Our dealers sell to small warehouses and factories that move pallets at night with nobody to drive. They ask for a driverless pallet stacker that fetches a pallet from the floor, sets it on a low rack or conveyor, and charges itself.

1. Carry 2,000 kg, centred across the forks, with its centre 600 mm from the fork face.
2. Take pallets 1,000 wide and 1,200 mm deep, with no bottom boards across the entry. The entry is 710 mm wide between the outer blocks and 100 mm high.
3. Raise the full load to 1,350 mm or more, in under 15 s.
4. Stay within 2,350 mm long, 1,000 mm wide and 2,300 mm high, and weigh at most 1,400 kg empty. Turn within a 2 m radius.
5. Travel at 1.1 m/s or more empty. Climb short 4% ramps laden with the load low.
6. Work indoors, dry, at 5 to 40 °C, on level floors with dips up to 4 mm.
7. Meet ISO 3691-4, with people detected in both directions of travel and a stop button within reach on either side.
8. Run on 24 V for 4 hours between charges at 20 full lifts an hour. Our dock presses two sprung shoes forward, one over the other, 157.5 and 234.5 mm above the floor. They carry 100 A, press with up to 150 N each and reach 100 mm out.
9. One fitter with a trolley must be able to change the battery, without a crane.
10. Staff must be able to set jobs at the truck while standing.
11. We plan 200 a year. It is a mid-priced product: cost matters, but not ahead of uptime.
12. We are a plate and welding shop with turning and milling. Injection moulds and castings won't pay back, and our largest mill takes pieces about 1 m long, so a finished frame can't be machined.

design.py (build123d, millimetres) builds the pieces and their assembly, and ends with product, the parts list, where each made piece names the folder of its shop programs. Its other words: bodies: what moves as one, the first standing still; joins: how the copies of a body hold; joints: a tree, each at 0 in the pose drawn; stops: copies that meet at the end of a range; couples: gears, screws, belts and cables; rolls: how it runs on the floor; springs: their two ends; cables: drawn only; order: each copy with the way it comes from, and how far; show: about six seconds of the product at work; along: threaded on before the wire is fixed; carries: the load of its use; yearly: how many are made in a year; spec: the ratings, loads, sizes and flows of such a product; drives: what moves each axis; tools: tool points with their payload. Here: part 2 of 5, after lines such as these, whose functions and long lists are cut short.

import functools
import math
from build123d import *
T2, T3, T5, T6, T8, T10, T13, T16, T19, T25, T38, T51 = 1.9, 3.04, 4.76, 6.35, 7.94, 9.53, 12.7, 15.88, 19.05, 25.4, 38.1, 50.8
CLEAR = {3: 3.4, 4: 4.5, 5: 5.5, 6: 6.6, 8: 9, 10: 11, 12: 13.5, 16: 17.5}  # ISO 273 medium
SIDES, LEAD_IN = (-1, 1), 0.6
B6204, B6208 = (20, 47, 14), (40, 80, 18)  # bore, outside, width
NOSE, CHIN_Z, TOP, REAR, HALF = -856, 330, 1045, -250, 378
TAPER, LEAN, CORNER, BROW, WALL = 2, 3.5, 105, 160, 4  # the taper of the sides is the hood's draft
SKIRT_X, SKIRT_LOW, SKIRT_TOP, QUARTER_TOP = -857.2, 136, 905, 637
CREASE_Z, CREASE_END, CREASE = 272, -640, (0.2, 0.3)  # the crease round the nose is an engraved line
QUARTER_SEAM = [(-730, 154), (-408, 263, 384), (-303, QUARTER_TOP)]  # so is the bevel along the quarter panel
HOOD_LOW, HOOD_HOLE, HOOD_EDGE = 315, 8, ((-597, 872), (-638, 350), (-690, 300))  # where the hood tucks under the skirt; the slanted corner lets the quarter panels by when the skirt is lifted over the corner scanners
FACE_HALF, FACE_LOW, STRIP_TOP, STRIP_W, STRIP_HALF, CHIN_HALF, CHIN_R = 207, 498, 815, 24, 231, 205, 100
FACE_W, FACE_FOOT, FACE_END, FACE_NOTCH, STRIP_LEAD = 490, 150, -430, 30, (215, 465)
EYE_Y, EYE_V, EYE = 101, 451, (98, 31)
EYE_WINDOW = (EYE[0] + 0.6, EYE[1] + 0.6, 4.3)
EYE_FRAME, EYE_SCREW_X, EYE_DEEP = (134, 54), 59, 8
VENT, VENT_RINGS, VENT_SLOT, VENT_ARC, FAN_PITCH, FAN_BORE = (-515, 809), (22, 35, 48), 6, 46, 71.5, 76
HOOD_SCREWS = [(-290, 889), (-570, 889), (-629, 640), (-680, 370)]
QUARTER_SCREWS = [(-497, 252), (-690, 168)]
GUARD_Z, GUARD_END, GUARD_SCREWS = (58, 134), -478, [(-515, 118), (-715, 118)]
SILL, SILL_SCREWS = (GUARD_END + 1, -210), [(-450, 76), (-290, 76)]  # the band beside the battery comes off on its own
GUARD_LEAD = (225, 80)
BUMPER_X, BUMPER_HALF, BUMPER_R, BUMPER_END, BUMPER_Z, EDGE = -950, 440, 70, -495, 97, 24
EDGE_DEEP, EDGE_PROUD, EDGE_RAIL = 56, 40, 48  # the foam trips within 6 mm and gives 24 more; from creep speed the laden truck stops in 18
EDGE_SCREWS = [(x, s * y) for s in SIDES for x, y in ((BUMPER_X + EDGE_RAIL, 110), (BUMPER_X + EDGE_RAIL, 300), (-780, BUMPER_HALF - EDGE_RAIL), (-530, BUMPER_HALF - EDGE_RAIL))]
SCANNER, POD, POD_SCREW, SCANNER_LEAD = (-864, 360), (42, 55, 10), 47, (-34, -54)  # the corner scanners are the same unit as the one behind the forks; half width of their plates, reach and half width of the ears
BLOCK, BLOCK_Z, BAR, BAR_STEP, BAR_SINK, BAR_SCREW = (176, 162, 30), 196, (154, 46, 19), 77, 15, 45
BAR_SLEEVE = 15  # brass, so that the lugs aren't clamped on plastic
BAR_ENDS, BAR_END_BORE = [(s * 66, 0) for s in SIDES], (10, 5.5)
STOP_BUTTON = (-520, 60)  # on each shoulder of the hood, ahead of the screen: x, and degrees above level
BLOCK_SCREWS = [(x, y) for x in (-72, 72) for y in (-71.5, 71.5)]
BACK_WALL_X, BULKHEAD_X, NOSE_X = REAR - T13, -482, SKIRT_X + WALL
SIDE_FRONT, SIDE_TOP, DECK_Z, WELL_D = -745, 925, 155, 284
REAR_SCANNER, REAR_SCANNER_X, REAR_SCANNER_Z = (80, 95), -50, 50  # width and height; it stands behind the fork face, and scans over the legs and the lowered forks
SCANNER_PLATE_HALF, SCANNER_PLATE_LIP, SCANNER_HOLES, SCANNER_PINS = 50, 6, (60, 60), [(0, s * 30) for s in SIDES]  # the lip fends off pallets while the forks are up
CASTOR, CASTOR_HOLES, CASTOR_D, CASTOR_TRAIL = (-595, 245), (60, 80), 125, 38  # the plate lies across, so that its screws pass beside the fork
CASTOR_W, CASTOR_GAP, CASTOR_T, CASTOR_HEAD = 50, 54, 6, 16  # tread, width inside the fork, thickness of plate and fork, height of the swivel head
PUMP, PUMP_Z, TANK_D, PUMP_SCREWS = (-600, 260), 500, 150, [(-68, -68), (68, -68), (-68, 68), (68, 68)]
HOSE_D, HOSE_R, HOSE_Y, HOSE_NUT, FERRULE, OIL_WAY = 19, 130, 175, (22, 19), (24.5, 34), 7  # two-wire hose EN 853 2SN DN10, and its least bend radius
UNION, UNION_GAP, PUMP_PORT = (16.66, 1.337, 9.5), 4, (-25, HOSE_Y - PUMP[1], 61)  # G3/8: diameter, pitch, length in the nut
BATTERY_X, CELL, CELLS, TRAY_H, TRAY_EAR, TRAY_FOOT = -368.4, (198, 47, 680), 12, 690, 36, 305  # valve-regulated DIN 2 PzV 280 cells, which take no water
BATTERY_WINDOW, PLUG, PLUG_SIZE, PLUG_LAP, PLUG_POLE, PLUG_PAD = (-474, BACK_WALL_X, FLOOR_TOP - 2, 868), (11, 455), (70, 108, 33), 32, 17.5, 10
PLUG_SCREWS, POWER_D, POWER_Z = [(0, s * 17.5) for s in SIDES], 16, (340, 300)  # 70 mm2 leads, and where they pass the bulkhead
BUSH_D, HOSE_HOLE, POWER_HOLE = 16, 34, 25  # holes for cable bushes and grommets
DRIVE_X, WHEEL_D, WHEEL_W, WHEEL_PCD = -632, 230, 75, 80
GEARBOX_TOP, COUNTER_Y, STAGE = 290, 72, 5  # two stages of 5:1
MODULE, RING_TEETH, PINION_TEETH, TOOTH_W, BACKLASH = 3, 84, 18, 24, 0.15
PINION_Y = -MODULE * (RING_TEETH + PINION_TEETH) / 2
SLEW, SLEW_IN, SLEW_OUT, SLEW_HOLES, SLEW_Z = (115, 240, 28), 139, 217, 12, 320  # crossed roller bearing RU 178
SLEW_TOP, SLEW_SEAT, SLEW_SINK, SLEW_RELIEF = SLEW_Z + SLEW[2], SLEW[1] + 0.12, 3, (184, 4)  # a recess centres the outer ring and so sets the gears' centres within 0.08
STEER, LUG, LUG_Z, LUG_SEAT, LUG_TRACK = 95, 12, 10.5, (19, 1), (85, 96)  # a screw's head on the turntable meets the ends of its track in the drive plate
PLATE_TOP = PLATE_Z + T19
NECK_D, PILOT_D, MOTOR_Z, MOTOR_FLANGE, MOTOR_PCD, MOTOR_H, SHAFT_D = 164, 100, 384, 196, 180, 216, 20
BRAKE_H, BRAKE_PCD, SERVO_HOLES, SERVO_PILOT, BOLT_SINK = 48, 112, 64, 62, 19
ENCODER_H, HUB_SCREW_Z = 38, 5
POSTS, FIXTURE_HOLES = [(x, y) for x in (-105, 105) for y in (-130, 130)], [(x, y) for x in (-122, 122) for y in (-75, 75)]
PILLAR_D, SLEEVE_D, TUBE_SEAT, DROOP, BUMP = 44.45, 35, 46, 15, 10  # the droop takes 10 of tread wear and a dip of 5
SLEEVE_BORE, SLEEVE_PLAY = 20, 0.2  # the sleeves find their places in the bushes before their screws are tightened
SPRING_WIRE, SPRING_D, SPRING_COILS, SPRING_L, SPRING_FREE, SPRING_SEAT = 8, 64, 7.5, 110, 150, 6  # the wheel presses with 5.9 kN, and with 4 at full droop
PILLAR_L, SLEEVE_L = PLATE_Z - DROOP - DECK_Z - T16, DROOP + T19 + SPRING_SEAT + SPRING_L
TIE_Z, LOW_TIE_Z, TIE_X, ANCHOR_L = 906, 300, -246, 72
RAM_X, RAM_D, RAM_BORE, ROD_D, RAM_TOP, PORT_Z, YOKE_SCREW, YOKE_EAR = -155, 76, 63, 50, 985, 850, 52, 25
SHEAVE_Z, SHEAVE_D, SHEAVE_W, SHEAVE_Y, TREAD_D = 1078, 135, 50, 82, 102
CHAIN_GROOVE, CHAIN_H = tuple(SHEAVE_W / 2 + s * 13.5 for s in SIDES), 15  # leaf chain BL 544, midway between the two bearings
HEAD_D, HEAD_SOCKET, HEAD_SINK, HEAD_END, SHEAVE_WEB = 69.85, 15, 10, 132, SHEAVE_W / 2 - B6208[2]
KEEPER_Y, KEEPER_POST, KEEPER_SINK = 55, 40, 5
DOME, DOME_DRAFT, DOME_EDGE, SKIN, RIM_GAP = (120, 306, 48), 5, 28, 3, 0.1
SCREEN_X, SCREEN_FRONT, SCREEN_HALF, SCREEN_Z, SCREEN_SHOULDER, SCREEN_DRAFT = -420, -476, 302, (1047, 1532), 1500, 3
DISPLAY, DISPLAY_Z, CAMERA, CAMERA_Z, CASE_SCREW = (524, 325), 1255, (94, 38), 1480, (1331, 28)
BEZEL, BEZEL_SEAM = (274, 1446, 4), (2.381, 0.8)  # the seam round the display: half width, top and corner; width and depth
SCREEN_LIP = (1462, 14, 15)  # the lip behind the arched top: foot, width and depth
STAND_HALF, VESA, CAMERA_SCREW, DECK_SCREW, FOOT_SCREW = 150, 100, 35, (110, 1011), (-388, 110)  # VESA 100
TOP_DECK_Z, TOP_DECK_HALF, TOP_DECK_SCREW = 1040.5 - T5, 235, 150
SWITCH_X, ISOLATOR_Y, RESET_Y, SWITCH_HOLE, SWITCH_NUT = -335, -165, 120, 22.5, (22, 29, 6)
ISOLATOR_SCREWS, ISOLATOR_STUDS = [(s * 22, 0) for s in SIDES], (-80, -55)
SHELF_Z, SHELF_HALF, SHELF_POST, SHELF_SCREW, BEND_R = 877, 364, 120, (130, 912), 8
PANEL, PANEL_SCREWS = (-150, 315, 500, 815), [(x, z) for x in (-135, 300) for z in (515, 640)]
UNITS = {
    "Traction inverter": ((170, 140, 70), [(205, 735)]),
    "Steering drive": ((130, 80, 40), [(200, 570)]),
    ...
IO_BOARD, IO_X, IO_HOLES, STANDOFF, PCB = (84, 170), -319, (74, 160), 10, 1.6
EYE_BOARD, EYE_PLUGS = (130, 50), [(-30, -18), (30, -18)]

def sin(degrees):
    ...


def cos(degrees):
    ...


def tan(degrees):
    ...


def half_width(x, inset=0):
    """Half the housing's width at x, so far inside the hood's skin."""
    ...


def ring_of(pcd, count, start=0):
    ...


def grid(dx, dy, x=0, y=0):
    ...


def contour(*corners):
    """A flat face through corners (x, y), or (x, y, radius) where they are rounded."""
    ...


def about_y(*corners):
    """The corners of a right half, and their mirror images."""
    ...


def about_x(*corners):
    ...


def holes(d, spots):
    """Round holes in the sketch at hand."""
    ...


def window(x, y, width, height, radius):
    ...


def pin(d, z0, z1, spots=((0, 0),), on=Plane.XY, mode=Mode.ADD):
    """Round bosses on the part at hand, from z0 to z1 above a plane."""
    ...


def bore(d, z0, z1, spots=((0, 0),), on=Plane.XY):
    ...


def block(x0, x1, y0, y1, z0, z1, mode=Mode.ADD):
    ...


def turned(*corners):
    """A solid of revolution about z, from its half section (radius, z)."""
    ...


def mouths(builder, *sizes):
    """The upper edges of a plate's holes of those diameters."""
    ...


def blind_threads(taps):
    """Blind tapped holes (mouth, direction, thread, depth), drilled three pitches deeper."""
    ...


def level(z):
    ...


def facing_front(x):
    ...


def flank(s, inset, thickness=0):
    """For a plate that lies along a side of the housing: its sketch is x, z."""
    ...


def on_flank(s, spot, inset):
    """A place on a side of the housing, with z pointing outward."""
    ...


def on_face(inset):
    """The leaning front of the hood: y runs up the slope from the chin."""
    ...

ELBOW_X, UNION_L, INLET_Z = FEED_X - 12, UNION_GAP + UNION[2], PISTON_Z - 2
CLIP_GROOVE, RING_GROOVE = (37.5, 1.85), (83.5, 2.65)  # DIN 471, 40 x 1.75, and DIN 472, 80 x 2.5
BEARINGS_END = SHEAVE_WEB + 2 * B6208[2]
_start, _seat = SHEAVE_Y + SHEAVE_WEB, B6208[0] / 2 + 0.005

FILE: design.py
HEAD_PIN = [(HEAD_D / 2, SHEAVE_Y - 4), (HEAD_D / 2 - 2, SHEAVE_Y - 2), (25, SHEAVE_Y - 2), (25, _start), (_seat, _start), (_seat, HEAD_END - 1), (_seat - 1, HEAD_END)]
KEEPER_SEAT = HEAD_D / 2 - KEEPER_SINK
KEEPER_TAPS = [((0, KEEPER_SEAT, s * KEEPER_Y), (0, -1, 0), 8, 15) for s in SIDES]


def make_crosshead():
    with BuildPart() as head:
        add(turned((0, 0), (HEAD_D / 2, 0), *HEAD_PIN, (0, HEAD_END)))
        add(level(SHEAVE_Y + BEARINGS_END) * tube(CLIP_GROOVE[0], HEAD_D, CLIP_GROOVE[1]), mode=Mode.SUBTRACT)
        mirror(about=Plane.XY)
        bore(ROD_D, HEAD_D / 2 - HEAD_SOCKET, HEAD_D, on=Plane.XZ)  # the rod's socket
        bore(CLEAR[10], -HEAD_D, HEAD_D, on=Plane.XZ)
        bore(18, -HEAD_D, HEAD_SINK - HEAD_D / 2, on=Plane.XZ)
        bore(18, -HEAD_D, -KEEPER_SEAT, [(0, s * KEEPER_Y) for s in SIDES], Plane.XZ)
        blind_threads(KEEPER_TAPS)
    return head.part


def make_chain_keeper():
    """It lies close over both sheaves' flanges, so that a slack chain can't leave its groove."""
    with BuildPart() as keeper:
        with BuildSketch():
            RectangleRounded(26, 2 * (SHEAVE_Y + SHEAVE_W - 4), 5)
            holes(CLEAR[8], [(0, s * KEEPER_Y) for s in SIDES])
        extrude(amount=T8)
    return keeper.part


_r, _b = SHEAVE_D / 2, B6208[1] / 2 - 0.005
SHEAVE_RIM = [(_r - 1, 0), (_r, 1), (_r, SHEAVE_W - 1), (_r - 1, SHEAVE_W)]
SHEAVE_BORE = [(_b + 0.5, SHEAVE_W), (_b, SHEAVE_W - 0.5), (_b, SHEAVE_WEB), (_b - 3, SHEAVE_WEB), (_b - 3, 0)]


def make_sheave():
    with BuildPart() as sheave:
        add(turned(*SHEAVE_RIM, *SHEAVE_BORE))
        add(level(CHAIN_GROOVE[0]) * tube(TREAD_D, SHEAVE_D + 1, CHAIN_GROOVE[1] - CHAIN_GROOVE[0]), mode=Mode.SUBTRACT)
        bore(RING_GROOVE[0], BEARINGS_END, BEARINGS_END + RING_GROOVE[1])
    return sheave.part


def make_chain_anchor():
    """M16 anchor bolt with the chain's first link; z = 0 is the top of the plate that holds it."""
    with BuildPart() as anchor:
        pin(16, -ANCHOR_L, 20)
        block(-10, 10, -14, 14, 20, 52)
        for y in (-7.5, -2.5, 2.5, 7.5):
            block(-11, 11, y - 1.2, y + 1.2, 34, 53, Mode.SUBTRACT)
        with BuildSketch(Plane.XZ):
            with Locations((0, 51)):
                SlotCenterToCenter(15.875, CHAIN_H, rotation=90)
        extrude(amount=11, both=True)
        pin(6, -16, 16, [(0, 43)], Plane.XZ)
    return anchor.part


def make_power_unit():
    """Tank below the manifold, pump motor above, lowering valve on its side."""
    x, y, z = PUMP_PORT
    with BuildPart() as unit:
        pin(TANK_D, -260, 0)
        fillet(unit.edges().group_by(Axis.Z)[0], 20)
        block(-80, 80, -80, 80, 0, 10)
        block(-55, 55, -55, 55, 10, 85)
        pin(125, 85, 285)
        pin(100, 285, 300)
        pin(8, 300, 315, [(0, -25), (0, 25)])  # motor terminals
        block(x - 11, x + 11, y - 11, -55, z - 22, z)  # elbow in the G3/8 pressure port
        pin(UNION[0], z, z + UNION_L, [(x, y)])
        pin(22, -100, -55, [(-38, 48)], Plane.YZ)  # pressure sensor
        pin(36, -115, -55, [(0, 48)], Plane.YZ)  # coil of the proportional valve
        pin(18, 55, 75, [(25, 50)], Plane.YZ)  # relief valve
        bore(TANK_D - 6, -240, -3)
        bore(OIL_WAY, -3, z - 11, [(x, 0)])  # the pump and the valves in this passage are not drawn
        bore(10, -6, 6 - y, [(x, z - 11)], Plane.XZ)
        bore(OIL_WAY, z - 11, z + UNION_L, [(x, y)])
        bore(CLEAR[8], 0, 10, PUMP_SCREWS)
    return unit.part


HOSE_END = HOSE_NUT[1] + FERRULE[1]


def make_hose_end():
    """Swivel nut and crimped ferrule."""
    with BuildPart() as end:
        hexagon(HOSE_NUT[0], 0, HOSE_NUT[1])
        pin(FERRULE[0], HOSE_NUT[1], HOSE_END)
        bore(UNION[0], 0, UNION[2])
        bore(OIL_WAY, 0, HOSE_END)
    return end.part


# ---------------------------------------------------------------- Drive and steering

WHEEL_Z = WHEEL_D / 2
RING_HUB = SLEW_Z - GEARBOX_TOP
TURNTABLE_BOLTS = ring_of(SLEW_IN, SLEW_HOLES, 15)


def teeth(count):
    """The outline of a spur gear with 20 degree involute teeth, one of them on +x; the root fillets that the hob leaves are not drawn"""
    pitch = MODULE * count / 2
    base, tip, root = pitch * cos(20), pitch + MODULE, pitch - 1.25 * MODULE

    def roll(r):
        angle = math.acos(min(base / r, 1))
        return math.degrees(math.tan(angle) - angle)

    def spot(r, centre, s):
        angle = centre + s * (90 / count - math.degrees(BACKLASH / 2 / pitch) + roll(pitch) - roll(r))
        return Vector(r * cos(angle), r * sin(angle))

    low, edges = max(base, root), []
    for k in range(count):
        a, b = 360 * k / count, 360 * (k + 1) / count
        for s in SIDES:
            edges.append(Edge.make_three_point_arc(spot(low, a, s), spot((low + tip) / 2, a, s), spot(tip, a, s)))
            if low > root:
                edges.append(Edge.make_line(spot(root, a, s), spot(low, a, s)))
        edges.append(Edge.make_three_point_arc(spot(tip, a, -1), spot(tip, a, 0), spot(tip, a, 1)))
        edges.append(Edge.make_three_point_arc(spot(root, a, 1), spot(root, (a + b) / 2, 0), spot(root, b, -1)))
    return Face(Wire(edges))


_r, _p, _s = MODULE * (RING_TEETH + 2) / 2, PILOT_D / 2, SLEW[0] / 2 - 0.02
RING_BLANK = [(_p + 0.8, 0), (_r, 0), (_r, TOOTH_W), (NECK_D / 2, TOOTH_W), (NECK_D / 2, RING_HUB), (_s, RING_HUB), (_s, RING_HUB + 3.2), (_s - 0.8, RING_HUB + 4), (_p, RING_HUB + 4), (_p, 0.8)]


def make_steering_ring():
    with BuildPart() as ring:
        with BuildSketch():
            add(teeth(RING_TEETH))
        extrude(amount=TOOTH_W)
        add(turned(*[(min(r, NECK_D / 2), z) for r, z in RING_BLANK if (r, z) != (NECK_D / 2, TOOTH_W)]))
        add(turned((0, 0), RING_BLANK[0], RING_BLANK[-1], RING_BLANK[-2], (0, RING_HUB + 4)), mode=Mode.SUBTRACT)
        bore(CLEAR[8], 0, RING_HUB, TURNTABLE_BOLTS)
    return ring.part


KEY = (6, 12.8)  # DIN 6885 keyway in a 20 bore: width, and reach from the axis
_r = MODULE * (PINION_TEETH + 2) / 2
PINION_BLANK = [(SHAFT_D / 2 + 0.5, 0), (_r, 0), (_r, TOOTH_W), (SHAFT_D / 2 + 0.5, TOOTH_W), (SHAFT_D / 2, TOOTH_W - 0.5), (SHAFT_D / 2, 0.5)]


def make_steering_pinion():
    with BuildPart() as pinion:
        with BuildSketch():
            add(teeth(PINION_TEETH))
        extrude(amount=TOOTH_W)
        add(turned((0, 0), PINION_BLANK[0], PINION_BLANK[5], PINION_BLANK[4], PINION_BLANK[3], (0, TOOTH_W)), mode=Mode.SUBTRACT)
        block(0, KEY[1], -KEY[0] / 2, KEY[0] / 2, 0, TOOTH_W, Mode.SUBTRACT)
    return pinion.part


ADAPTER_H, LUG_Y = MOTOR_Z - SLEW_TOP, NECK_D / 2 - LUG_SEAT[1]
LUG_TAP = [((0, LUG_Y, LUG_Z), (0, -1, 0), LUG, 19)]
_r = MOTOR_FLANGE / 2
ADAPTER = [(_p, -4), (_s - 0.8, -4), (_s, -3.2), (_s, 0), (NECK_D / 2, 0), (NECK_D / 2, T19 + 2), (_r, T19 + 2), (_r, ADAPTER_H - 1), (_r - 1, ADAPTER_H), (_p + 0.8, ADAPTER_H), (_p, ADAPTER_H - 0.8)]


def make_motor_adapter():
    with BuildPart() as adapter:
        add(turned(*ADAPTER))
        bore(CLEAR[8], 0, ADAPTER_H, TURNTABLE_BOLTS)
        bore(14.5, ADAPTER_H - BOLT_SINK, ADAPTER_H, TURNTABLE_BOLTS)
        bore(8, T19, ADAPTER_H, ring_of(MOTOR_PCD, 4, 45))
        bore(LUG_SEAT[0], -NECK_D, -LUG_Y, [(0, LUG_Z)], Plane.XZ)
        blind_threads(LUG_TAP)
    return adapter.part


def drive_plate_blank():
    """As it leaves the torch and the drill."""
    apex, reach = -CAP_HEAD[LUG][0] / 2 / sin(STEER), SLEW[1]
    with BuildSketch() as track:
        Circle(LUG_TRACK[1])
        add(contour(*about_y((0, apex), (reach * sin(STEER), apex + reach * cos(STEER)), (reach, -reach))), mode=Mode.SUBTRACT)
        Circle(LUG_TRACK[0])
    with BuildPart() as plate:
        with BuildSketch():
            add(contour(*about_y((60, PINION_Y - 52, 20), (143, -168, 30), (143, 168, 30))))
            add(track.sketch, mode=Mode.SUBTRACT)
            holes(8, ring_of(SLEW_OUT, SLEW_HOLES, 15))
            holes(SERVO_PILOT, [(0, PINION_Y)])
            holes(6, grid(SERVO_HOLES, SERVO_HOLES, 0, PINION_Y))
            holes(TUBE_SEAT, POSTS)
            holes(CLEAR[6], FIXTURE_HOLES)
        extrude(amount=T19)
    return plate.part


def make_drive_plate():
    with BuildPart() as plate:
        add(drive_plate_blank())
        chamfer(mouths(plate, TUBE_SEAT, SERVO_PILOT), LEAD_IN)
        add(turned((0, 0), (SLEW_SEAT / 2 + LEAD_IN, 0), (SLEW_SEAT / 2, LEAD_IN), (SLEW_SEAT / 2, SLEW_SINK), (0, SLEW_SINK)), mode=Mode.SUBTRACT)
        bore(SLEW_RELIEF[0], 0, SLEW_RELIEF[1])
    return plate.part


BUSH = (SLEEVE_D, 39, 20)  # wrapped bush ISO 3547
TUBE_L = T19 + SPRING_SEAT + SPRING_L - BUMP
_b, _t, _n = BUSH[1] / 2, TUBE_SEAT / 2 + 0.025, SPRING_D / 2 - SPRING_WIRE - 1
GUIDE_TUBE = [(_b + 0.5, 0), (_t - 0.5, 0), (_t, 0.5), (_t, T19), (SPRING_D / 2, T19), (SPRING_D / 2, T19 + SPRING_SEAT), (_n, T19 + SPRING_SEAT), (_n, TUBE_L - 1), (_n - 1, TUBE_L), (_b + 0.5, TUBE_L), (_b, TUBE_L - 0.5), (_b, 0.5)]
_b, _t = SLEEVE_BORE / 2, (SLEEVE_D - SLEEVE_PLAY) / 2
GUIDE_SLEEVE = [(_b, 0), (_t - 0.5, 0), (_t, 0.5), (_t, SLEEVE_L - 0.5), (_t - 0.5, SLEEVE_L), (_b, SLEEVE_L)]


def make_guide_tube():
    return turned(*GUIDE_TUBE)


def make_guide_sleeve():
    return turned(*GUIDE_SLEEVE)


def make_spring_cap():
    with BuildPart() as cap:
        with BuildSketch():
            Circle(SPRING_D / 2 + 1)
            holes(CLEAR[16], [(0, 0)])
        extrude(amount=T8)
    return cap.part


def make_drive_spring():
    return tube(SPRING_D - 2 * SPRING_WIRE, SPRING_D, SPRING_L)


def make_slew_outer():
    with BuildPart() as ring:
        add(turned((89.1, 0), (SLEW[1] / 2 - 0.015, 0), (SLEW[1] / 2 - 0.015, SLEW[2], 1), (89.1, SLEW[2]), (89.1, 22), (97.1, 14), (89.1, 6)))
        bore(CLEAR[8], 0, SLEW[2], ring_of(SLEW_OUT, SLEW_HOLES, 15))
        bore(14, 0, 8.6, ring_of(SLEW_OUT, SLEW_HOLES, 15))
    return ring.part


def make_slew_inner():
    """The row of crossed rollers is drawn as one ridge."""
    with BuildPart() as ring:
        add(turned((SLEW[0] / 2, 0, 1), (89, 0), (89, 6), (97, 14), (89, 22), (89, SLEW[2]), (SLEW[0] / 2, SLEW[2], 1)))
        bore(CLEAR[8], 0, SLEW[2], TURNTABLE_BOLTS)
    return ring.part


def make_gearbox_case():
    axle = Plane((0, 0, WHEEL_Z), x_dir=(1, 0, 0), z_dir=(0, 1, 0))
    with BuildPart() as case:
        pin(156, 44, 108, on=axle)
        block(-42, 42, 44, 104, WHEEL_Z, 240)
        pin(NECK_D, 236, GEARBOX_TOP)
        pin(132, 236, 278, [(0, COUNTER_Y)])
        pin(PILOT_D - 0.05, GEARBOX_TOP, GEARBOX_TOP + 4)
        bore(142, 52, 96, on=axle)  # oil rooms
        bore(121, 243, 269, [(0, COUNTER_Y)])
        bore(40, 243, 269)
        bore(40.1, 30, 102, on=axle)
        bore(24.1, WHEEL_Z, 274, [(0, COUNTER_Y)])
        bore(34.1, 260, GEARBOX_TOP + 4)
        bore(8, GEARBOX_TOP - 18, GEARBOX_TOP, TURNTABLE_BOLTS)
    return case.part


def make_gearbox_output():
    """Wheel shaft with its flange and crown wheel; z runs along the truck's y."""
    with BuildPart() as shaft:
        pin(40, 8, 101.9)
        pin(108, 24, 38)
        pin(136, 52.1, 58)
        bore(12, 24, 38, ring_of(WHEEL_PCD, 5))
    return shaft.part


def make_gearbox_countershaft():
    with BuildPart() as shaft:
        pin(24, WHEEL_Z + 60, 273.9)
        pin(119, 243.1, 267)  # helical wheel
        pin(26, WHEEL_Z + 44, WHEEL_Z + 66)  # spiral bevel pinion
    return shaft.part


def make_gearbox_input():
    with BuildPart() as shaft:
        pin(24, 243.1, 268)
        pin(38, 268, 268.9)
        pin(34, 268.9, 328)
        bore(SHAFT_D, 296, 328)
        block(0, KEY[1], -KEY[0] / 2, KEY[0] / 2, 296, 328, Mode.SUBTRACT)
    return shaft.part


def make_drive_wheel():
    with BuildPart() as wheel:
        add(turned((20.03, 10), (85, 10), (85, -WHEEL_W / 2), (WHEEL_D / 2, -WHEEL_W / 2, 8), (WHEEL_D / 2, WHEEL_W / 2, 8), (85, WHEEL_W / 2), (85, 24), (20.03, 24)))
        bore(CLEAR[12], 0, 30, ring_of(WHEEL_PCD, 5))
    return wheel.part


def make_motor_stator():
    with BuildPart() as motor:
        pin(150, 0, MOTOR_H)
        chamfer(motor.edges().group_by(Axis.Z)[-1], 5)
        pin(MOTOR_FLANGE, 0, 12)
        pin(PILOT_D - 0.05, -4, 0)
        block(-98, -60, -36, 36, 130, 190)  # terminal box
        pin(8, 190, 202, [(-87, y) for y in (-24, 0, 24)])
        bore(89, 22, MOTOR_H - 22)
        bore(25.06, -4, MOTOR_H)
        bore(CLEAR[8], 0, 12, ring_of(MOTOR_PCD, 4, 45))
        bore(6, MOTOR_H - 16, MOTOR_H, ring_of(BRAKE_PCD, 3, 60))
    return motor.part


def make_motor_rotor():
    with BuildPart() as rotor:
        pin(SHAFT_D, 298 - MOTOR_Z, MOTOR_H + 22)
        pin(12, MOTOR_H, MOTOR_H + BRAKE_H + 24)
        pin(25, -6, MOTOR_H - 1)
        pin(36, 22.1, MOTOR_H - 22.1)
        pin(88, 40, MOTOR_H - 40)
        for z in (300 - MOTOR_Z, MOTOR_H + 1):  # keys
            block(0, KEY[1] - 0.3, -KEY[0] / 2, KEY[0] / 2, z, z + 20)
    return rotor.part


def make_brake_body():
    with BuildPart() as brake:
        pin(128, 9.1, BRAKE_H)
        chamfer(brake.edges().group_by(Axis.Z)[-1], 1.5)
        pin(10, 0, 10, ring_of(BRAKE_PCD, 3, 60))
        bore(34.2, 0, BRAKE_H)
        bore(CLEAR[6], 0, BRAKE_H, ring_of(BRAKE_PCD, 3, 60))
        bore(3, BRAKE_H - 8, BRAKE_H, ring_of(68, 2, 90))
    return brake.part


def make_brake_disc():
    with BuildPart() as disc:
        pin(100, 0.1, 9)
        pin(34, 0.1, 20)
        bore(SHAFT_D, 0, 20)
        block(0, KEY[1], -KEY[0] / 2, KEY[0] / 2, 0, 20, Mode.SUBTRACT)
    return disc.part


def make_encoder_body():
    """It rides on its hub, and a spring tether keeps it from turning."""
    with BuildPart() as body:
        pin(58, 10, ENCODER_H)
        block(-7, 7, -39, 39, 0, 2)
        block(-7, 7, -29, 29, 0, 10)
        block(-8, 8, -27, 27, 0, 10, Mode.SUBTRACT)
        bore(22.1, 0, 30)
        bore(CLEAR[3], 0, 2, ring_of(68, 2, 90))
    return body.part


def make_encoder_hub():
    with BuildPart() as hub:
        add(level(0.5) * tube(12.02, 22, 28))
        bore(4, 0, 12, [(0, HUB_SCREW_Z)], Plane.YZ)
    return hub.part


PINION_Z = GEARBOX_TOP - PLATE_TOP  # below the servo's flange


def make_servo_case():
    with BuildPart() as servo:
        block(-44, 44, -44, 44, 0, 10)
        block(-30, 30, -30, 30, 105, 215)  # motor
        fillet(servo.edges().filter_by(Axis.Z), 8)
        pin(SERVO_PILOT - 0.05, PINION_Z + TOOTH_W + 6, 0)  # bearing nose
        pin(76, 10, 105)  # planetary stages
        pin(56, 215, 240)  # absolute encoder
        pin(18, 240, 250)  # plug
        bore(25.06, PINION_Z, 20)
        bore(50, 20, 40)
        bore(CLEAR[6], 0, 10, grid(SERVO_HOLES, SERVO_HOLES))
    return servo.part


def make_servo_output():
    with BuildPart() as shaft:
        pin(SHAFT_D - 0.02, PINION_Z + 0.5, 0)
        pin(25, PINION_Z + TOOTH_W, 21)
        pin(49, 20.1, 39.9)
        block(0, KEY[1] - 0.3, -KEY[0] / 2 + 0.01, KEY[0] / 2 - 0.01, PINION_Z + 2, PINION_Z + 22)  # key
        bore(6, PINION_Z, PINION_Z + 18)
    return shaft.part


CASTOR_AXLE, CASTOR_CROWN = (CASTOR_TRAIL, CASTOR_D / 2 - DECK_Z), -CASTOR_HEAD - CASTOR_T


def make_castor_plate():
    with BuildPart() as plate:
        block(-42.5, 42.5, -50, 50, -CASTOR_T, 0)
        fillet(plate.edges().filter_by(Axis.Z), 8)
        pin(60, 0.1 - CASTOR_HEAD, -CASTOR_T)
        pin(14, CASTOR_CROWN - 2, -CASTOR_T)
        pin(22, CASTOR_CROWN - 4, CASTOR_CROWN - 0.1)
        bore(CLEAR[8], -CASTOR_T, 0, grid(*CASTOR_HOLES))
    return plate.part


def make_castor_fork():
    inside = CASTOR_GAP / 2
    with BuildPart() as fork:
        with BuildSketch(Plane.XZ):
            add(contour((-32, -CASTOR_HEAD), (36, -CASTOR_HEAD), (CASTOR_TRAIL + 18, CASTOR_AXLE[1] - 14, 12), (CASTOR_TRAIL - 10, CASTOR_AXLE[1] - 14, 12), (-32, -30, 10)))
        extrude(amount=inside + CASTOR_T, both=True)
        block(-60, 80, -inside, inside, -130, CASTOR_CROWN, Mode.SUBTRACT)
        bore(14.1, CASTOR_CROWN, 0)
        pin(12, -inside, inside, [CASTOR_AXLE], Plane.XZ)
    return fork.part


def make_castor_wheel():
    hub, tread = CASTOR_GAP / 2 - 0.1, CASTOR_W / 2
    with BuildPart() as wheel:
        add(turned((6.03, -hub), (16, -hub), (20, -8), (46, -8), (50, -tread), (CASTOR_D / 2, -tread, 5), (CASTOR_D / 2, tread, 5), (50, tread), (46, 8), (20, 8), (16, hub), (6.03, hub)))
    return wheel.part


# ---------------------------------------------------------------- Covers


def nose_x(z, inset=0):
    return NOSE + inset / cos(LEAN) + (z - CHIN_Z) * tan(LEAN)


@functools.cache
def housing(inset, rear, low):
    """The housing's shape, so far inside the hood's skin."""
    with BuildPart() as body:
        with BuildSketch(Plane.XZ):
            add(contour((nose_x(low, inset), low), (rear, low), (rear, TOP - inset), (nose_x(TOP - inset, inset), TOP - inset, BROW - inset)))
        extrude(amount=2 * HALF, both=True)
        with BuildSketch(Plane.XY.offset(low - 10)):
            add(contour(*about_x((-1000, half_width(-1000, inset)), (rear + 10, half_width(rear + 10, inset)))))
        extrude(amount=TOP - low + 20, mode=Mode.INTERSECT)
        fillet([e for e in body.edges() if abs(e.center().Y) > 300 and e.center().Z > low + 1 and e.center().X < rear - 1], CORNER - inset)
    return body.part


HOOD_SIDE_CUT = [(REAR + 50, HOOD_EDGE[0][1]), (*HOOD_EDGE[0], 25), *HOOD_EDGE[1:], (REAR + 50, HOOD_EDGE[-1][1])]
HOOD_FACE_CUT = about_y((FACE_HALF, TOP + 50), (FACE_HALF, STRIP_TOP), (STRIP_HALF, STRIP_TOP, 6), (CHIN_HALF, FACE_LOW, CHIN_R))


def hood_holes():
    return [on_flank(s, spot, 0) for s in SIDES for spot in HOOD_SCREWS]


def stop_places():
    x, slope = STOP_BUTTON
    return [on_flank(s, (x, TOP - CORNER), CORNER) * Rot(s * slope, 0, 0) * level(CORNER) for s in SIDES]


def make_hood():
    with BuildPart() as hood:
        add(housing(0, REAR, HOOD_LOW))
        add(housing(WALL, REAR + 10, HOOD_LOW - 10), mode=Mode.SUBTRACT)
        with BuildSketch(Plane.XZ):
            add(contour(*HOOD_SIDE_CUT))
        extrude(amount=2 * HALF, both=True, mode=Mode.SUBTRACT)
        with BuildSketch(Plane.YZ):
            add(contour(*HOOD_FACE_CUT))
        extrude(amount=-1000, mode=Mode.SUBTRACT)
        with Locations(*hood_holes()):
            Cylinder(HOOD_HOLE / 2, 4 * WALL, mode=Mode.SUBTRACT)
        with Locations(*stop_places()):
            Cylinder(SWITCH_HOLE / 2, 4 * WALL, mode=Mode.SUBTRACT)
    return hood.part


CORNER_X = SKIRT_X + CORNER
CORNER_Y = half_width(CORNER_X, CORNER)
CORNER_END = REAR + (CORNER_X - CORNER * sin(TAPER) - REAR) / cos(TAPER)  # along a flank


def corner_length(radius):
    return math.radians(90 - TAPER) * radius


def unrolled(x, radius):
    """How far round from the middle of the nose a place on a flank lies, in a wall whose corners have that mean radius."""
    return CORNER_Y + corner_length(radius) + x - CORNER_END


SKIRT_R = CORNER + T2 / 2
BLOCK_NOTCH = (BLOCK[0] / 2 + 1.5, BLOCK_Z - BLOCK[1] / 2 - 1.5, BLOCK_Z + BLOCK[1] / 2 + 1.5)


@functools.cache
def skirt_blank():
    flanks = [(-735, SKIRT_LOW, 60), (-395, 250, 400), (-286, QUARTER_TOP, 28), (REAR, QUARTER_TOP), (REAR, SKIRT_TOP), (-629, SKIRT_TOP, 52), (-664, 455, 90), (CORNER_END - 135, CHIN_Z, 150)]
    with BuildSketch() as blank:
        add(contour(*about_y((BLOCK_NOTCH[0], BLOCK_NOTCH[2], 9), (BLOCK_NOTCH[0], SKIRT_LOW), *((unrolled(x, SKIRT_R), *rest) for x, *rest in flanks))))
        for s in SIDES:
            holes(CLEAR[6], [(s * unrolled(x, SKIRT_R), z) for x, z in HOOD_SCREWS + QUARTER_SCREWS])
            with Locations((s * unrolled(VENT[0], SKIRT_R), VENT[1])):
                Circle(5, mode=Mode.SUBTRACT)
                for radius in VENT_RINGS:
                    for middle in range(45, 360, 90):
                        SlotArc(Edge.make_circle(radius, start_angle=middle - VENT_ARC / 2, end_angle=middle + VENT_ARC / 2), VENT_SLOT, mode=Mode.SUBTRACT)
    return blank.sketch


def skirt_corner():
    """The rolled corner at -y, whose upper edge follows the blank's."""
    rim, centre, ribs = skirt_blank().face().outer_wire(), Vector(CORNER_X, -CORNER_Y), []
    for angle in range(-3, 94, 6):
        way = Vector(-cos(angle), -sin(angle))
        line = Edge.make_line((CORNER_Y + math.radians(angle) * SKIRT_R, 200), (CORNER_Y + math.radians(angle) * SKIRT_R, 600))
        high = rim.closest_points(line)[0].Y
        ribs.append(Wire.make_polygon([centre + way * (CORNER + r) + Vector(0, 0, z) for r, z in ((-5, 0), (7, 0), (7, high), (-5, high))]))
    with BuildPart() as corner:
        with BuildSketch(Plane((CORNER_X, -CORNER_Y, SKIRT_LOW), x_dir=(-1, 0, 0), z_dir=(0, 1, 0))):
            with Locations((CORNER, 0)):
                Rectangle(T2, 400, align=(Align.MIN, Align.MIN))
        revolve(axis=Axis(centre, (0, 0, 1)), revolution_arc=90 - TAPER)
        add(Solid.make_loft(ribs), mode=Mode.INTERSECT)
    return corner.part


def skirt_wing():
    """The flat part behind a corner, as it lies on a flank."""
    start = unrolled(CORNER_END, SKIRT_R)
    return (Pos(CORNER_END - start, 0) * (skirt_blank() & Pos(start + 500, 0) * Rectangle(1000, 2 * TOP))).face()

def make_skirt():
    nose = skirt_blank() & Rectangle(2 * CORNER_Y, 2 * TOP)
    corner, wing = skirt_corner(), skirt_wing()
    with BuildSketch() as seam:
        with BuildLine():
            FilletPolyline(*(spot[:2] for spot in QUARTER_SEAM), radius=QUARTER_SEAM[1][2])
        trace(line_width=CREASE[0])
    with BuildPart() as skirt:
        add(corner)
        extrude(flank(-1, 0) * wing, amount=T2, dir=(-sin(TAPER), -cos(TAPER), 0))
        extrude(flank(-1, -T2) * seam.sketch, amount=CREASE[1], dir=(sin(TAPER), cos(TAPER), 0), mode=Mode.SUBTRACT)
        mirror(about=Plane.XZ)
        extrude(facing_front(SKIRT_X) * nose.face(), amount=T2, dir=(-1, 0, 0))
        with BuildSketch(Plane.XY.offset(CREASE_Z)):
            add(u_band(plan(-T2 - 1, CREASE_END), plan(CREASE[1] - T2, CREASE_END)))
        extrude(amount=CREASE[0] / 2, both=True, mode=Mode.SUBTRACT)
    return skirt.part


def make_quarter_panel():
    with BuildPart() as panel:
        with BuildSketch():
            add(contour((REAR, SKIRT_LOW + 2, 40), (REAR, QUARTER_TOP + 32), (-312, QUARTER_TOP + 32, 10), (-423, 277, 366), (-740, 171, 5), (-740, SKIRT_LOW + 2)))
            holes(HOOD_HOLE, QUARTER_SCREWS)
        extrude(amount=WALL)
    return panel.part


def plan(inset, end):
    """The housing's plan, so far inside the skin, back to end along the flanks."""
    x = REAR + (end - REAR) * cos(TAPER) + inset * sin(TAPER)
    return [(SKIRT_X + inset, half_width(SKIRT_X + inset, inset), CORNER - inset), (x, half_width(x, inset))]


def u_band(outer, inner):
    """The face between two half outlines and their mirror images; it is open to the rear."""
    corners = outer + inner[::-1]
    return contour(*corners, *((c[0], -c[1], *c[2:]) for c in corners[::-1]))


def make_toe_guard():
    with BuildPart() as guard:
        with BuildSketch(Plane.XY.offset(GUARD_Z[0])):
            add(u_band(plan(WALL - T5, GUARD_END), plan(WALL, GUARD_END)))
        extrude(amount=GUARD_Z[1] - GUARD_Z[0])
        block(SKIRT_X - 5, SKIRT_X + 10, -BLOCK_NOTCH[0], BLOCK_NOTCH[0], BLOCK_NOTCH[1], GUARD_Z[1], Mode.SUBTRACT)
        with Locations(*[on_flank(s, spot, 0) for s in SIDES for spot in GUARD_SCREWS]):
            Cylinder(CLEAR[8] / 2, 4 * T5, mode=Mode.SUBTRACT)
        bore(BUSH_D, SKIRT_X - 5, SKIRT_X + 10, [(s * GUARD_LEAD[0], GUARD_LEAD[1]) for s in SIDES], Plane.YZ)
    return guard.part


def make_sill():
    with BuildPart() as sill:
        with BuildSketch():
            add(contour((SILL[0], GUARD_Z[0]), (SILL[1], GUARD_Z[0], 3), (SILL[1], GUARD_Z[1], 3), (SILL[0], GUARD_Z[1])))
            holes(CLEAR[6], SILL_SCREWS)
        extrude(amount=T5)
    return sill.part


def bumper_rim(inset):
    return [(BUMPER_X + inset, BUMPER_HALF - inset, BUMPER_R - inset), (BUMPER_END, BUMPER_HALF - inset)]


def pod_place(s, z):
    """A corner scanner's place, with x pointing outward."""
    return Pos(SCANNER[0], s * SCANNER[1], z) * Rot(0, 0, 135 * s)


def on_pods(spots):
    return [tuple((pod_place(s, 0) * Pos(*spot)).position)[:2] for s in SIDES for spot in spots]


def pod_outline():
    half, ear, wide = POD
    return contour(*about_x((-REAR_SCANNER[0] / 2, half, 8), (-wide, half), (-wide, ear, 6), (wide, ear, 6), (wide, half), (half, half, 10)))


def make_bumper_plate():
    with BuildPart() as plate:
        with BuildSketch():
            add(u_band(bumper_rim(EDGE_PROUD), plan(WALL - T5, BUMPER_END)))
            for s in SIDES:
                add(pod_place(s, 0) * pod_outline())
            holes(CLEAR[5], EDGE_SCREWS)
            holes(5, on_pods(POD_BOLTS))
            holes(12, on_pods(grid(*SCANNER_HOLES)))  # room for the heads of the scanners' screws
            holes(BUSH_D, on_pods([SCANNER_LEAD]))
        extrude(amount=T6)
    return plate.part


def make_switch_edge():
    with BuildPart() as edge:
        with BuildSketch(Plane.XY.offset(-EDGE)):
            add(u_band(bumper_rim(0), bumper_rim(EDGE_DEEP)))
        extrude(amount=EDGE)
        rims = [e for e in edge.edges().filter_by(Axis.Z, reverse=True) if e.length > EDGE_DEEP + 1]
        fillet([e for e in rims if e.center().Z < -1], 9)
        fillet([e for e in edge.edges().group_by(Axis.Z)[-1] if e.length > EDGE_DEEP + 1], 4)
        bore(5, -12, 0, EDGE_SCREWS)
        bore(8, -3, 0, on_pods(POD_BOLTS))
    return edge.part


POD_BOLTS = [(0, s * POD_SCREW) for s in SIDES]


def make_scanner_pod():
    """A plate under a corner scanner; its ears are screwed down from above, so that the scanner comes off without the foam bumper."""
    with BuildPart() as pod:
        with BuildSketch():
            add(pod_outline())
            holes(CLEAR[5], POD_BOLTS + grid(*SCANNER_HOLES))
        extrude(amount=T8)
    return pod.part


BAR_SPOTS = [(0, s * BAR_STEP / 2) for s in SIDES]
BAR_BOLTS = [(s * BAR_SCREW, y) for s in SIDES for _, y in BAR_SPOTS]
BAR_END_SCREWS = [(x, y) for x, _ in BAR_ENDS for _, y in BAR_SPOTS]
BAR_TAPS = [((s * BAR_SCREW, 0, 0), (0, 0, 1), 8, 10) for s in SIDES]
BAR_R, BLOCK_R, BLOCK_SINK, BLOCK_HOLE, BLOCK_BORE, BAR_PLAY = 7, 8, 8, 9.2, 13, 0.3


def make_contact_block():
    with BuildPart() as holder:
        with BuildSketch():
            RectangleRounded(*BLOCK[:2], BLOCK_R)
        extrude(amount=BLOCK[2])
        with BuildSketch(Plane.XY.offset(BLOCK[2])):
            with Locations(*BAR_SPOTS):
                RectangleRounded(BAR[0] + 2 * BAR_PLAY, BAR[1] + 2 * BAR_PLAY, BAR_R + BAR_PLAY)
        extrude(amount=-BAR_SINK, mode=Mode.SUBTRACT)
        bore(BAR_SLEEVE + 0.5, 0, BLOCK[2], BAR_BOLTS)
        bore(5, 0, BLOCK[2], BAR_END_SCREWS)
        bore(BLOCK_HOLE, 0, BLOCK[2], BLOCK_SCREWS)
        bore(BLOCK_BORE, BLOCK[2] - BLOCK_SINK, BLOCK[2], BLOCK_SCREWS)
    return holder.part


def make_block_sleeve():
    seat = BLOCK[2] - BLOCK_SINK
    return turned((3.2, 0), (4.5, 0), (4.5, seat), (6, seat), (6, seat + 1), (3.2, seat + 1))


def make_contact_bar():
    with BuildPart() as bar:
        with BuildSketch():
            RectangleRounded(*BAR[:2], BAR_R)
        extrude(amount=BAR[2])
        blind_threads(BAR_TAPS)
        bore(CLEAR[5], 0, BAR[2], BAR_ENDS)
        bore(BAR_END_BORE[0], BAR[2] - BAR_END_BORE[1], BAR[2], BAR_ENDS)
    return bar.part


def make_face_shield():
    with BuildPart() as face:
        with BuildSketch(Plane.XZ):
            rows = [[(*tuple((on_face(k) * Pos(0, FACE_FOOT)).position)[::2],), (nose_x(TOP - k, k), TOP - k, BROW - k), (FACE_END, TOP - k)] for k in (WALL, 2 * WALL)]
            add(contour(*rows[0], *rows[1][::-1]))
        extrude(amount=FACE_W / 2, both=True)
        with BuildSketch(Plane(on_face(0))):
            with Locations(*[(s * EYE_Y, EYE_V) for s in SIDES]):
                RectangleRounded(*EYE_WINDOW)
        extrude(amount=-3 * WALL, mode=Mode.SUBTRACT)
        block(FACE_END - FACE_NOTCH, FACE_END, -FACE_NOTCH, FACE_NOTCH, TOP - 20, TOP, Mode.SUBTRACT)  # the screen's leads
        bore(8, -20, 0, [STRIP_LEAD], Plane(on_face(0)))
    return face.part


def make_light_strip():
    rows = []
    for inset in (1, 1 + STRIP_W):
        low, top = (FACE_LOW + inset - CHIN_Z) / cos(LEAN), (STRIP_TOP - 1.5 - CHIN_Z) / cos(LEAN)
        rows.append([(STRIP_HALF - inset, top, 6), (CHIN_HALF - inset * 0.92, low, CHIN_R - inset)])
    corners = rows[0][::-1] + rows[1]
    with BuildPart() as strip:
        with BuildSketch():
            add(contour(*about_y(*corners)))
        extrude(amount=6)
    return strip.part


def make_eye_lens():
    with BuildPart() as lens:
        with BuildSketch():
            RectangleRounded(*EYE, 4)
        extrude(amount=5)
    return lens.part


def make_eye_frame():
    with BuildPart() as frame:
        with BuildSketch():
            RectangleRounded(*EYE_FRAME, 6)
            window(0, 0, EYE[0] - 8, EYE[1] - 8, 3)
            holes(3, [(s * EYE_SCREW_X, 0) for s in SIDES])
        extrude(amount=EYE_DEEP)
    return frame.part


def make_eye_board():
    with BuildPart() as board:
        with BuildSketch():
            Rectangle(*EYE_BOARD)
            holes(3.2, [(s * EYE_SCREW_X, 0) for s in SIDES])
        extrude(amount=PCB)
    return board.part


def bent_angle(leg_a, leg_b, half, thickness, radius):
    """An angle along x: one leg runs along +y on z = 0, the other stands on y = 0."""
    with BuildPart() as angle:
        with BuildSketch(Plane.YZ):
            add(contour((0, 0, radius + thickness), (leg_a, 0), (leg_a, thickness), (thickness, thickness, radius), (thickness, leg_b), (0, leg_b)))
        extrude(amount=half, both=True)
    return angle.part


TOP_DECK_PLACE = Plane((SCREEN_X, 0, TOP_DECK_Z + T5), x_dir=(0, 1, 0), z_dir=(0, 0, -1)).location
TOP_DECK = (REAR + 3 - SCREEN_X, 42, TOP_DECK_HALF)
TOP_DECK_HOLES = [(SWITCH_HOLE, [(y, SWITCH_X - SCREEN_X) for y in (ISOLATOR_Y, 0, RESET_Y)]), (CLEAR[5], [(ISOLATOR_Y, SWITCH_X + x - SCREEN_X) for x, _ in ISOLATOR_SCREWS]),
                  (CLEAR[6], [(s * TOP_DECK_SCREW, REAR - T13 / 2 - SCREEN_X) for s in SIDES])]
TOP_DECK_FLANGE_HOLES = [(4, [(s * DECK_SCREW[0], TOP_DECK_Z + T5 - DECK_SCREW[1]) for s in SIDES])]


def make_top_deck():
    with BuildPart() as deck:
        add(bent_angle(*TOP_DECK, T5, BEND_R))
        for d, spots in TOP_DECK_HOLES:
            bore(d, 0, T5, spots)
        for d, spots in TOP_DECK_FLANGE_HOLES:
            bore(d, -T5, 0, spots, Plane.XZ)
    return deck.part


SHELF_PLACE = Plane((BACK_WALL_X, 0, SHELF_Z), x_dir=(0, 1, 0), z_dir=(0, 0, 1)).location
SHELF = (BACK_WALL_X - BULKHEAD_X + 6, 50, SHELF_HALF)
SHELF_TOP = SHELF_Z + T6


def unit_screws(name):
    """The unit's mounting holes, in ears at its ends."""
    long, wide, _ = UNITS[name][0]
    return grid(long + 14, wide - 20) if wide > 70 else [(s * (long / 2 + 7), 0) for s in SIDES]


def unit_holes(*names):
    return [(x + u, y + v) for name in names for x, y in UNITS[name][1] for u, v in unit_screws(name)]


def on_shelf(spots):
    return [(y, BACK_WALL_X - x) for x, y in spots]


SHELF_HOLES = [(5, on_shelf(unit_holes("Computer", "Safety controller"))), (3, on_shelf(grid(*IO_HOLES, IO_X, 0))), (6, on_shelf([(FOOT_SCREW[0], s * FOOT_SCREW[1]) for s in SIDES])), (CLEAR[4], on_shelf([(BULKHEAD_X + T8 / 2, s * SHELF_POST) for s in SIDES]))]
SHELF_FLANGE_HOLES = [(CLEAR[6], [(s * SHELF_SCREW[0], SHELF_SCREW[1] - SHELF_Z) for s in SIDES])]


def make_shelf():
    """Its ends follow the side walls."""
    root = BEND_R + T6
    with BuildPart() as shelf:
        add(bent_angle(*SHELF, T6, BEND_R))
        with BuildSketch():
            for s in SIDES:
                add(contour((s * SHELF_HALF, root), (s * SHELF_HALF, SHELF[0]), (s * (SHELF_HALF - (SHELF[0] - root) * tan(TAPER)), SHELF[0])))
        extrude(amount=T6, mode=Mode.SUBTRACT)
        for d, spots in SHELF_HOLES:
            bore(d, 0, T6, spots)
        for d, spots in SHELF_FLANGE_HOLES:
            bore(d, -T6, 0, spots, Plane.XZ)
    return shelf.part


PANEL_UNITS = ("Traction inverter", "Steering drive", "Contactor", "Branch fuse", "Minus busbar", "Fuse block", "Converter")


def make_power_panel():
    with BuildPart() as panel:
        with BuildSketch():
            window_x, window_z = (PANEL[0] + PANEL[1]) / 2, (PANEL[2] + PANEL[3]) / 2
            with Locations((window_x, window_z)):
                RectangleRounded(PANEL[1] - PANEL[0], PANEL[3] - PANEL[2], 8)
            holes(CLEAR[6], PANEL_SCREWS)
            holes(5, unit_holes(*PANEL_UNITS))
        extrude(amount=T6)
    return panel.part


def make_io_board():
    with BuildPart() as board:
        with BuildSketch():
            Rectangle(*IO_BOARD)
            holes(3.2, grid(*IO_HOLES))
        extrude(amount=PCB)
    return board.part


# ---------------------------------------------------------------- Screen

CASE_X = SCREEN_X - T5
CASE_DEEP, CASE_EDGE, CASE_LEAD, CASE_LEAD_D = CASE_X - SCREEN_FRONT, 9, 17, 24
STAND_R, STAND_FOOT = 9, 48


def case_outline(grow):
    slope = math.degrees(math.atan2(SCREEN_Z[1] - SCREEN_SHOULDER, SCREEN_HALF))
    half, apex = SCREEN_HALF + grow, SCREEN_Z[1] + grow / cos(slope)
    return [(half, SCREEN_Z[0] - grow, 16 + grow), (half, apex - half * tan(slope), 55 + grow), (0, apex, 1200 + grow)]


@functools.cache
def case_body(inset, below=0):
    """The screen case's shape, so far inside its skin, and carried on behind its rim."""
    with BuildPart() as body:
        with BuildSketch(Plane.XY.offset(-below)):
            add(contour(*about_y(*case_outline(below * tan(SCREEN_DRAFT) - inset / cos(SCREEN_DRAFT)))))
        extrude(amount=CASE_DEEP - inset + below, taper=SCREEN_DRAFT)
        fillet(body.edges().group_by(Axis.Z)[-1], CASE_EDGE - inset)
    return body.part


def case_screws():
    return [Plane((s * (SCREEN_HALF - CASE_SCREW[1] * tan(SCREEN_DRAFT)), CASE_SCREW[0], CASE_SCREW[1]), z_dir=(s * cos(SCREEN_DRAFT), 0, sin(SCREEN_DRAFT))).location for s in SIDES]


CASE_WINDOWS = [(0, DISPLAY_Z, *DISPLAY, 4), (0, CAMERA_Z, *CAMERA, 15)]


def bezel_line(grow=0):
    half, top, radius = (size + grow for size in BEZEL)
    return about_y((half, SCREEN_Z[0]), (half, top, radius))


def make_screen_case():
    with BuildPart() as case:
        add(case_body(0))
        add(case_body(SKIN, 5), mode=Mode.SUBTRACT)
        split(bisect_by=Plane.XY.offset(RIM_GAP))
        with BuildSketch(Plane.XY.offset(CASE_DEEP + 1)):
            for x, z, width, height, radius in CASE_WINDOWS:
                with Locations((x, z)):
                    RectangleRounded(width, height, radius)
        extrude(amount=-8, mode=Mode.SUBTRACT)
        with BuildSketch(Plane.XY.offset(CASE_DEEP)):
            add(contour(*bezel_line(BEZEL_SEAM[0] / 2)))
            add(contour(*bezel_line(-BEZEL_SEAM[0] / 2)), mode=Mode.SUBTRACT)
        extrude(amount=-BEZEL_SEAM[1], mode=Mode.SUBTRACT)
        with Locations(*case_screws()):
            Cylinder(CLEAR[6] / 2, 12, mode=Mode.SUBTRACT)
        bore(CASE_LEAD_D, -SCREEN_Z[0] - 8, 5 - SCREEN_Z[0], [(0, CASE_LEAD)], Plane.XZ)
    return case.part


def stand_sheet(foot):
    """The screen's back and its stand in the flat, down to foot."""
    (half, low, _), *top = case_outline(0)
    with BuildSketch() as sheet:
        add(contour(*about_y((STAND_HALF, foot), (STAND_HALF, low, 5), (half, low, 16), *top)))
        holes(CLEAR[4], grid(VESA, VESA, 0, DISPLAY_Z) + [(s * CAMERA_SCREW, CAMERA_Z) for s in SIDES])
        holes(CLEAR[4], [(s * DECK_SCREW[0], DECK_SCREW[1]) for s in SIDES])
        window(0, 960, 150, 64, 12)
    return sheet.sketch


def make_screen_stand():
    bend_top = SHELF_TOP + STAND_R + T5
    foot = Plane((0, SHELF_TOP, T5), x_dir=(1, 0, 0), z_dir=(0, 1, 0)).location * bent_angle(STAND_FOOT, STAND_R + T5 + 1, STAND_HALF, T5, STAND_R)
    with BuildPart() as stand:
        extrude(stand_sheet(bend_top), amount=T5, dir=(0, 0, 1))
        add(foot)
        bore(CLEAR[6], -SHELF_TOP - T5, -SHELF_TOP, [(s * FOOT_SCREW[1], SCREEN_X - FOOT_SCREW[0]) for s in SIDES], Plane.XZ)
    return stand.part


def make_screen_lip():
    foot, wide, deep = SCREEN_LIP
    with BuildPart() as lip:
        with BuildSketch():
            add(contour(*about_y(*case_outline(0))))
            add(contour(*about_y(*case_outline(-wide))), mode=Mode.SUBTRACT)
            Rectangle(4 * SCREEN_HALF, 2 * foot, mode=Mode.SUBTRACT)
        extrude(amount=deep)
    return lip.part


def make_display():
    """24 inch open-frame touch monitor with side brackets."""
    with BuildPart() as display:
        block(-DISPLAY[0] / 2 - 10, DISPLAY[0] / 2 + 10, DISPLAY_Z - DISPLAY[1] / 2 - 10, DISPLAY_Z + DISPLAY[1] / 2 + 10, 16, CASE_DEEP - SKIN - 0.6)
        block(-170, 170, DISPLAY_Z - 110, DISPLAY_Z + 110, 0, 16)
        for place in case_screws():
            pin(16, -SKIN - 30, -SKIN, on=Plane(place))
            bore(6, -SKIN - 12, 0, on=Plane(place))
        bore(4, 0, 8, grid(VESA, VESA, 0, DISPLAY_Z))
    return display.part


def make_camera():
    with BuildPart() as camera:
        block(-52, 52, -22, 22, 0, CASE_DEEP - SKIN - 0.6)
        pin(20, 0, CASE_DEEP - 1, [(x, 0) for x in (-28, 0, 28)])
        bore(4, 0, 8, [(s * CAMERA_SCREW, 0) for s in SIDES])
    return camera.part


# ---------------------------------------------------------------- Bought electrics

STUD = 14
TERMINALS = {
    "Traction inverter": [(x, 40) for x in (-64, -32, 0, 32, 64)],
    "Contactor": [(0, 16), (0, -16)],
    "Branch fuse": [(-25, 0), (25, 0)],
    "Minus busbar": [(x, 0) for x in range(-65, 66, 26)],
    "Fuse block": grid(44, 24),
}
SOCKETS = {
    "Traction inverter": [(x, -40) for x in (-64, -32, 0, 32, 64)],
    "Steering drive": [(x, 0) for x in (-42, 0, 42)],
    "Converter": [(x, 0) for x in (-25, 25)],
    "Computer": [(x, y) for x in (-54, -18, 18, 54) for y in (-35, 35)],
    "Safety controller": [(x, y) for x in range(-60, 61, 24) for y in (-36, 0, 36)],
}


def electrical_unit(name):
    long, wide, high = UNITS[name][0]
    with BuildPart() as unit:
        block(-long / 2, long / 2, -wide / 2, wide / 2, 0, high)
        fillet(unit.edges().filter_by(Axis.Z), 4)
        block(-long / 2 - 14, long / 2 + 14, 2 - wide / 2, wide / 2 - 2, 0, 4)
        if name in TERMINALS:
            pin(10, high, high + STUD, TERMINALS[name])
        for x, y in SOCKETS.get(name, []):
            block(x - 11, x + 11, y - 7, y + 7, high, high + 8)
        bore(CLEAR[5], 0, 4, unit_screws(name))
    return unit.part


TRAY = (CELL[0] + 1 + 2 * T3, CELLS * CELL[1] + 1 + 2 * T3)
POLE_X, POLE_H, FOOT_END, FUSE_H = 55, CELL[2] + 18, TRAY_FOOT + 16, 20
PLUG_Y = TRAY[1] / 2 + PLUG_PAD
POWER_Y, FUSE_OUT = -PLUG_Y - PLUG_SIZE[2] / 2, POLE_X + PLUG[0] - PLUG_POLE


def make_battery_tray():
    end = TRAY[1] / 2
    with BuildPart() as tray:
        block(-TRAY[0] / 2, TRAY[0] / 2, -end, end, 0, TRAY_H)
        block(T3 - TRAY[0] / 2, TRAY[0] / 2 - T3, T3 - end, end - T3, T3, TRAY_H, Mode.SUBTRACT)
        for s in SIDES:
            for k in SIDES:
                block(k * 44, k * TRAY[0] / 2, s * end, s * (end - T3), TRAY_H, TRAY_H + TRAY_EAR)
            block(-40, 40, s * end, s * FOOT_END, 0, 8)
        bore(20, -TRAY[1], TRAY[1], [(s * 72, TRAY_H + 14) for s in SIDES], Plane.XZ)  # lifting eyes
        bore(CLEAR[10], 0, 8, [(0, s * TRAY_FOOT) for s in SIDES])
        with BuildSketch(Plane.XY.offset(PLUG[1])):  # pull handle
            add(contour(*about_y((74, end), (74, end + 54, 24))))
            add(contour(*about_y((60, end), (60, end + 40, 10))), mode=Mode.SUBTRACT)
        extrude(amount=8, both=True)
        block(PLUG[0] - 30, PLUG[0] + 30, -PLUG_Y, -end, PLUG[1] - 40, PLUG[1] + 40)
        bore(6, end, PLUG_Y, [(PLUG[0], PLUG[1] + v) for _, v in PLUG_SCREWS], Plane.XZ)
    return tray.part


def make_battery_cell():
    with BuildPart() as cell:
        block(-CELL[0] / 2, CELL[0] / 2, 0.1 - CELL[1] / 2, CELL[1] / 2 - 0.1, 0, CELL[2])
        pin(26, CELL[2], POLE_H, [(s * POLE_X, 0) for s in SIDES])
        bore(10, CELL[2], POLE_H, [(s * POLE_X, 0) for s in SIDES])
        pin(20, CELL[2], CELL[2] + 8)  # relief valve
    return cell.part


def make_main_fuse():
    """Its insulated holder is screwed straight onto the plus pole."""
    with BuildPart() as fuse:
        block(-14, FUSE_OUT + 12, -14, 14, 0, FUSE_H)
        fillet(fuse.edges().filter_by(Axis.Z), 4)
        bore(CLEAR[10], 0, FUSE_H)
        bore(20, 5, FUSE_H)
    return fuse.part


def make_battery_link():
    with BuildPart() as link:
        with BuildSketch():
            SlotCenterToCenter(CELL[1], 28, rotation=90)
        extrude(amount=12)
    return link.part


def make_battery_socket():
    wide, long, high = PLUG_SIZE
    with BuildPart() as half:
        block(-wide / 2, wide / 2, -long / 2, long / 2, 0, high)
        block(-wide / 2, wide / 2, -long / 2, PLUG_LAP - long / 2, high / 2, high, Mode.SUBTRACT)
        bore(CLEAR[6], 0, high, PLUG_SCREWS)
    return half.part
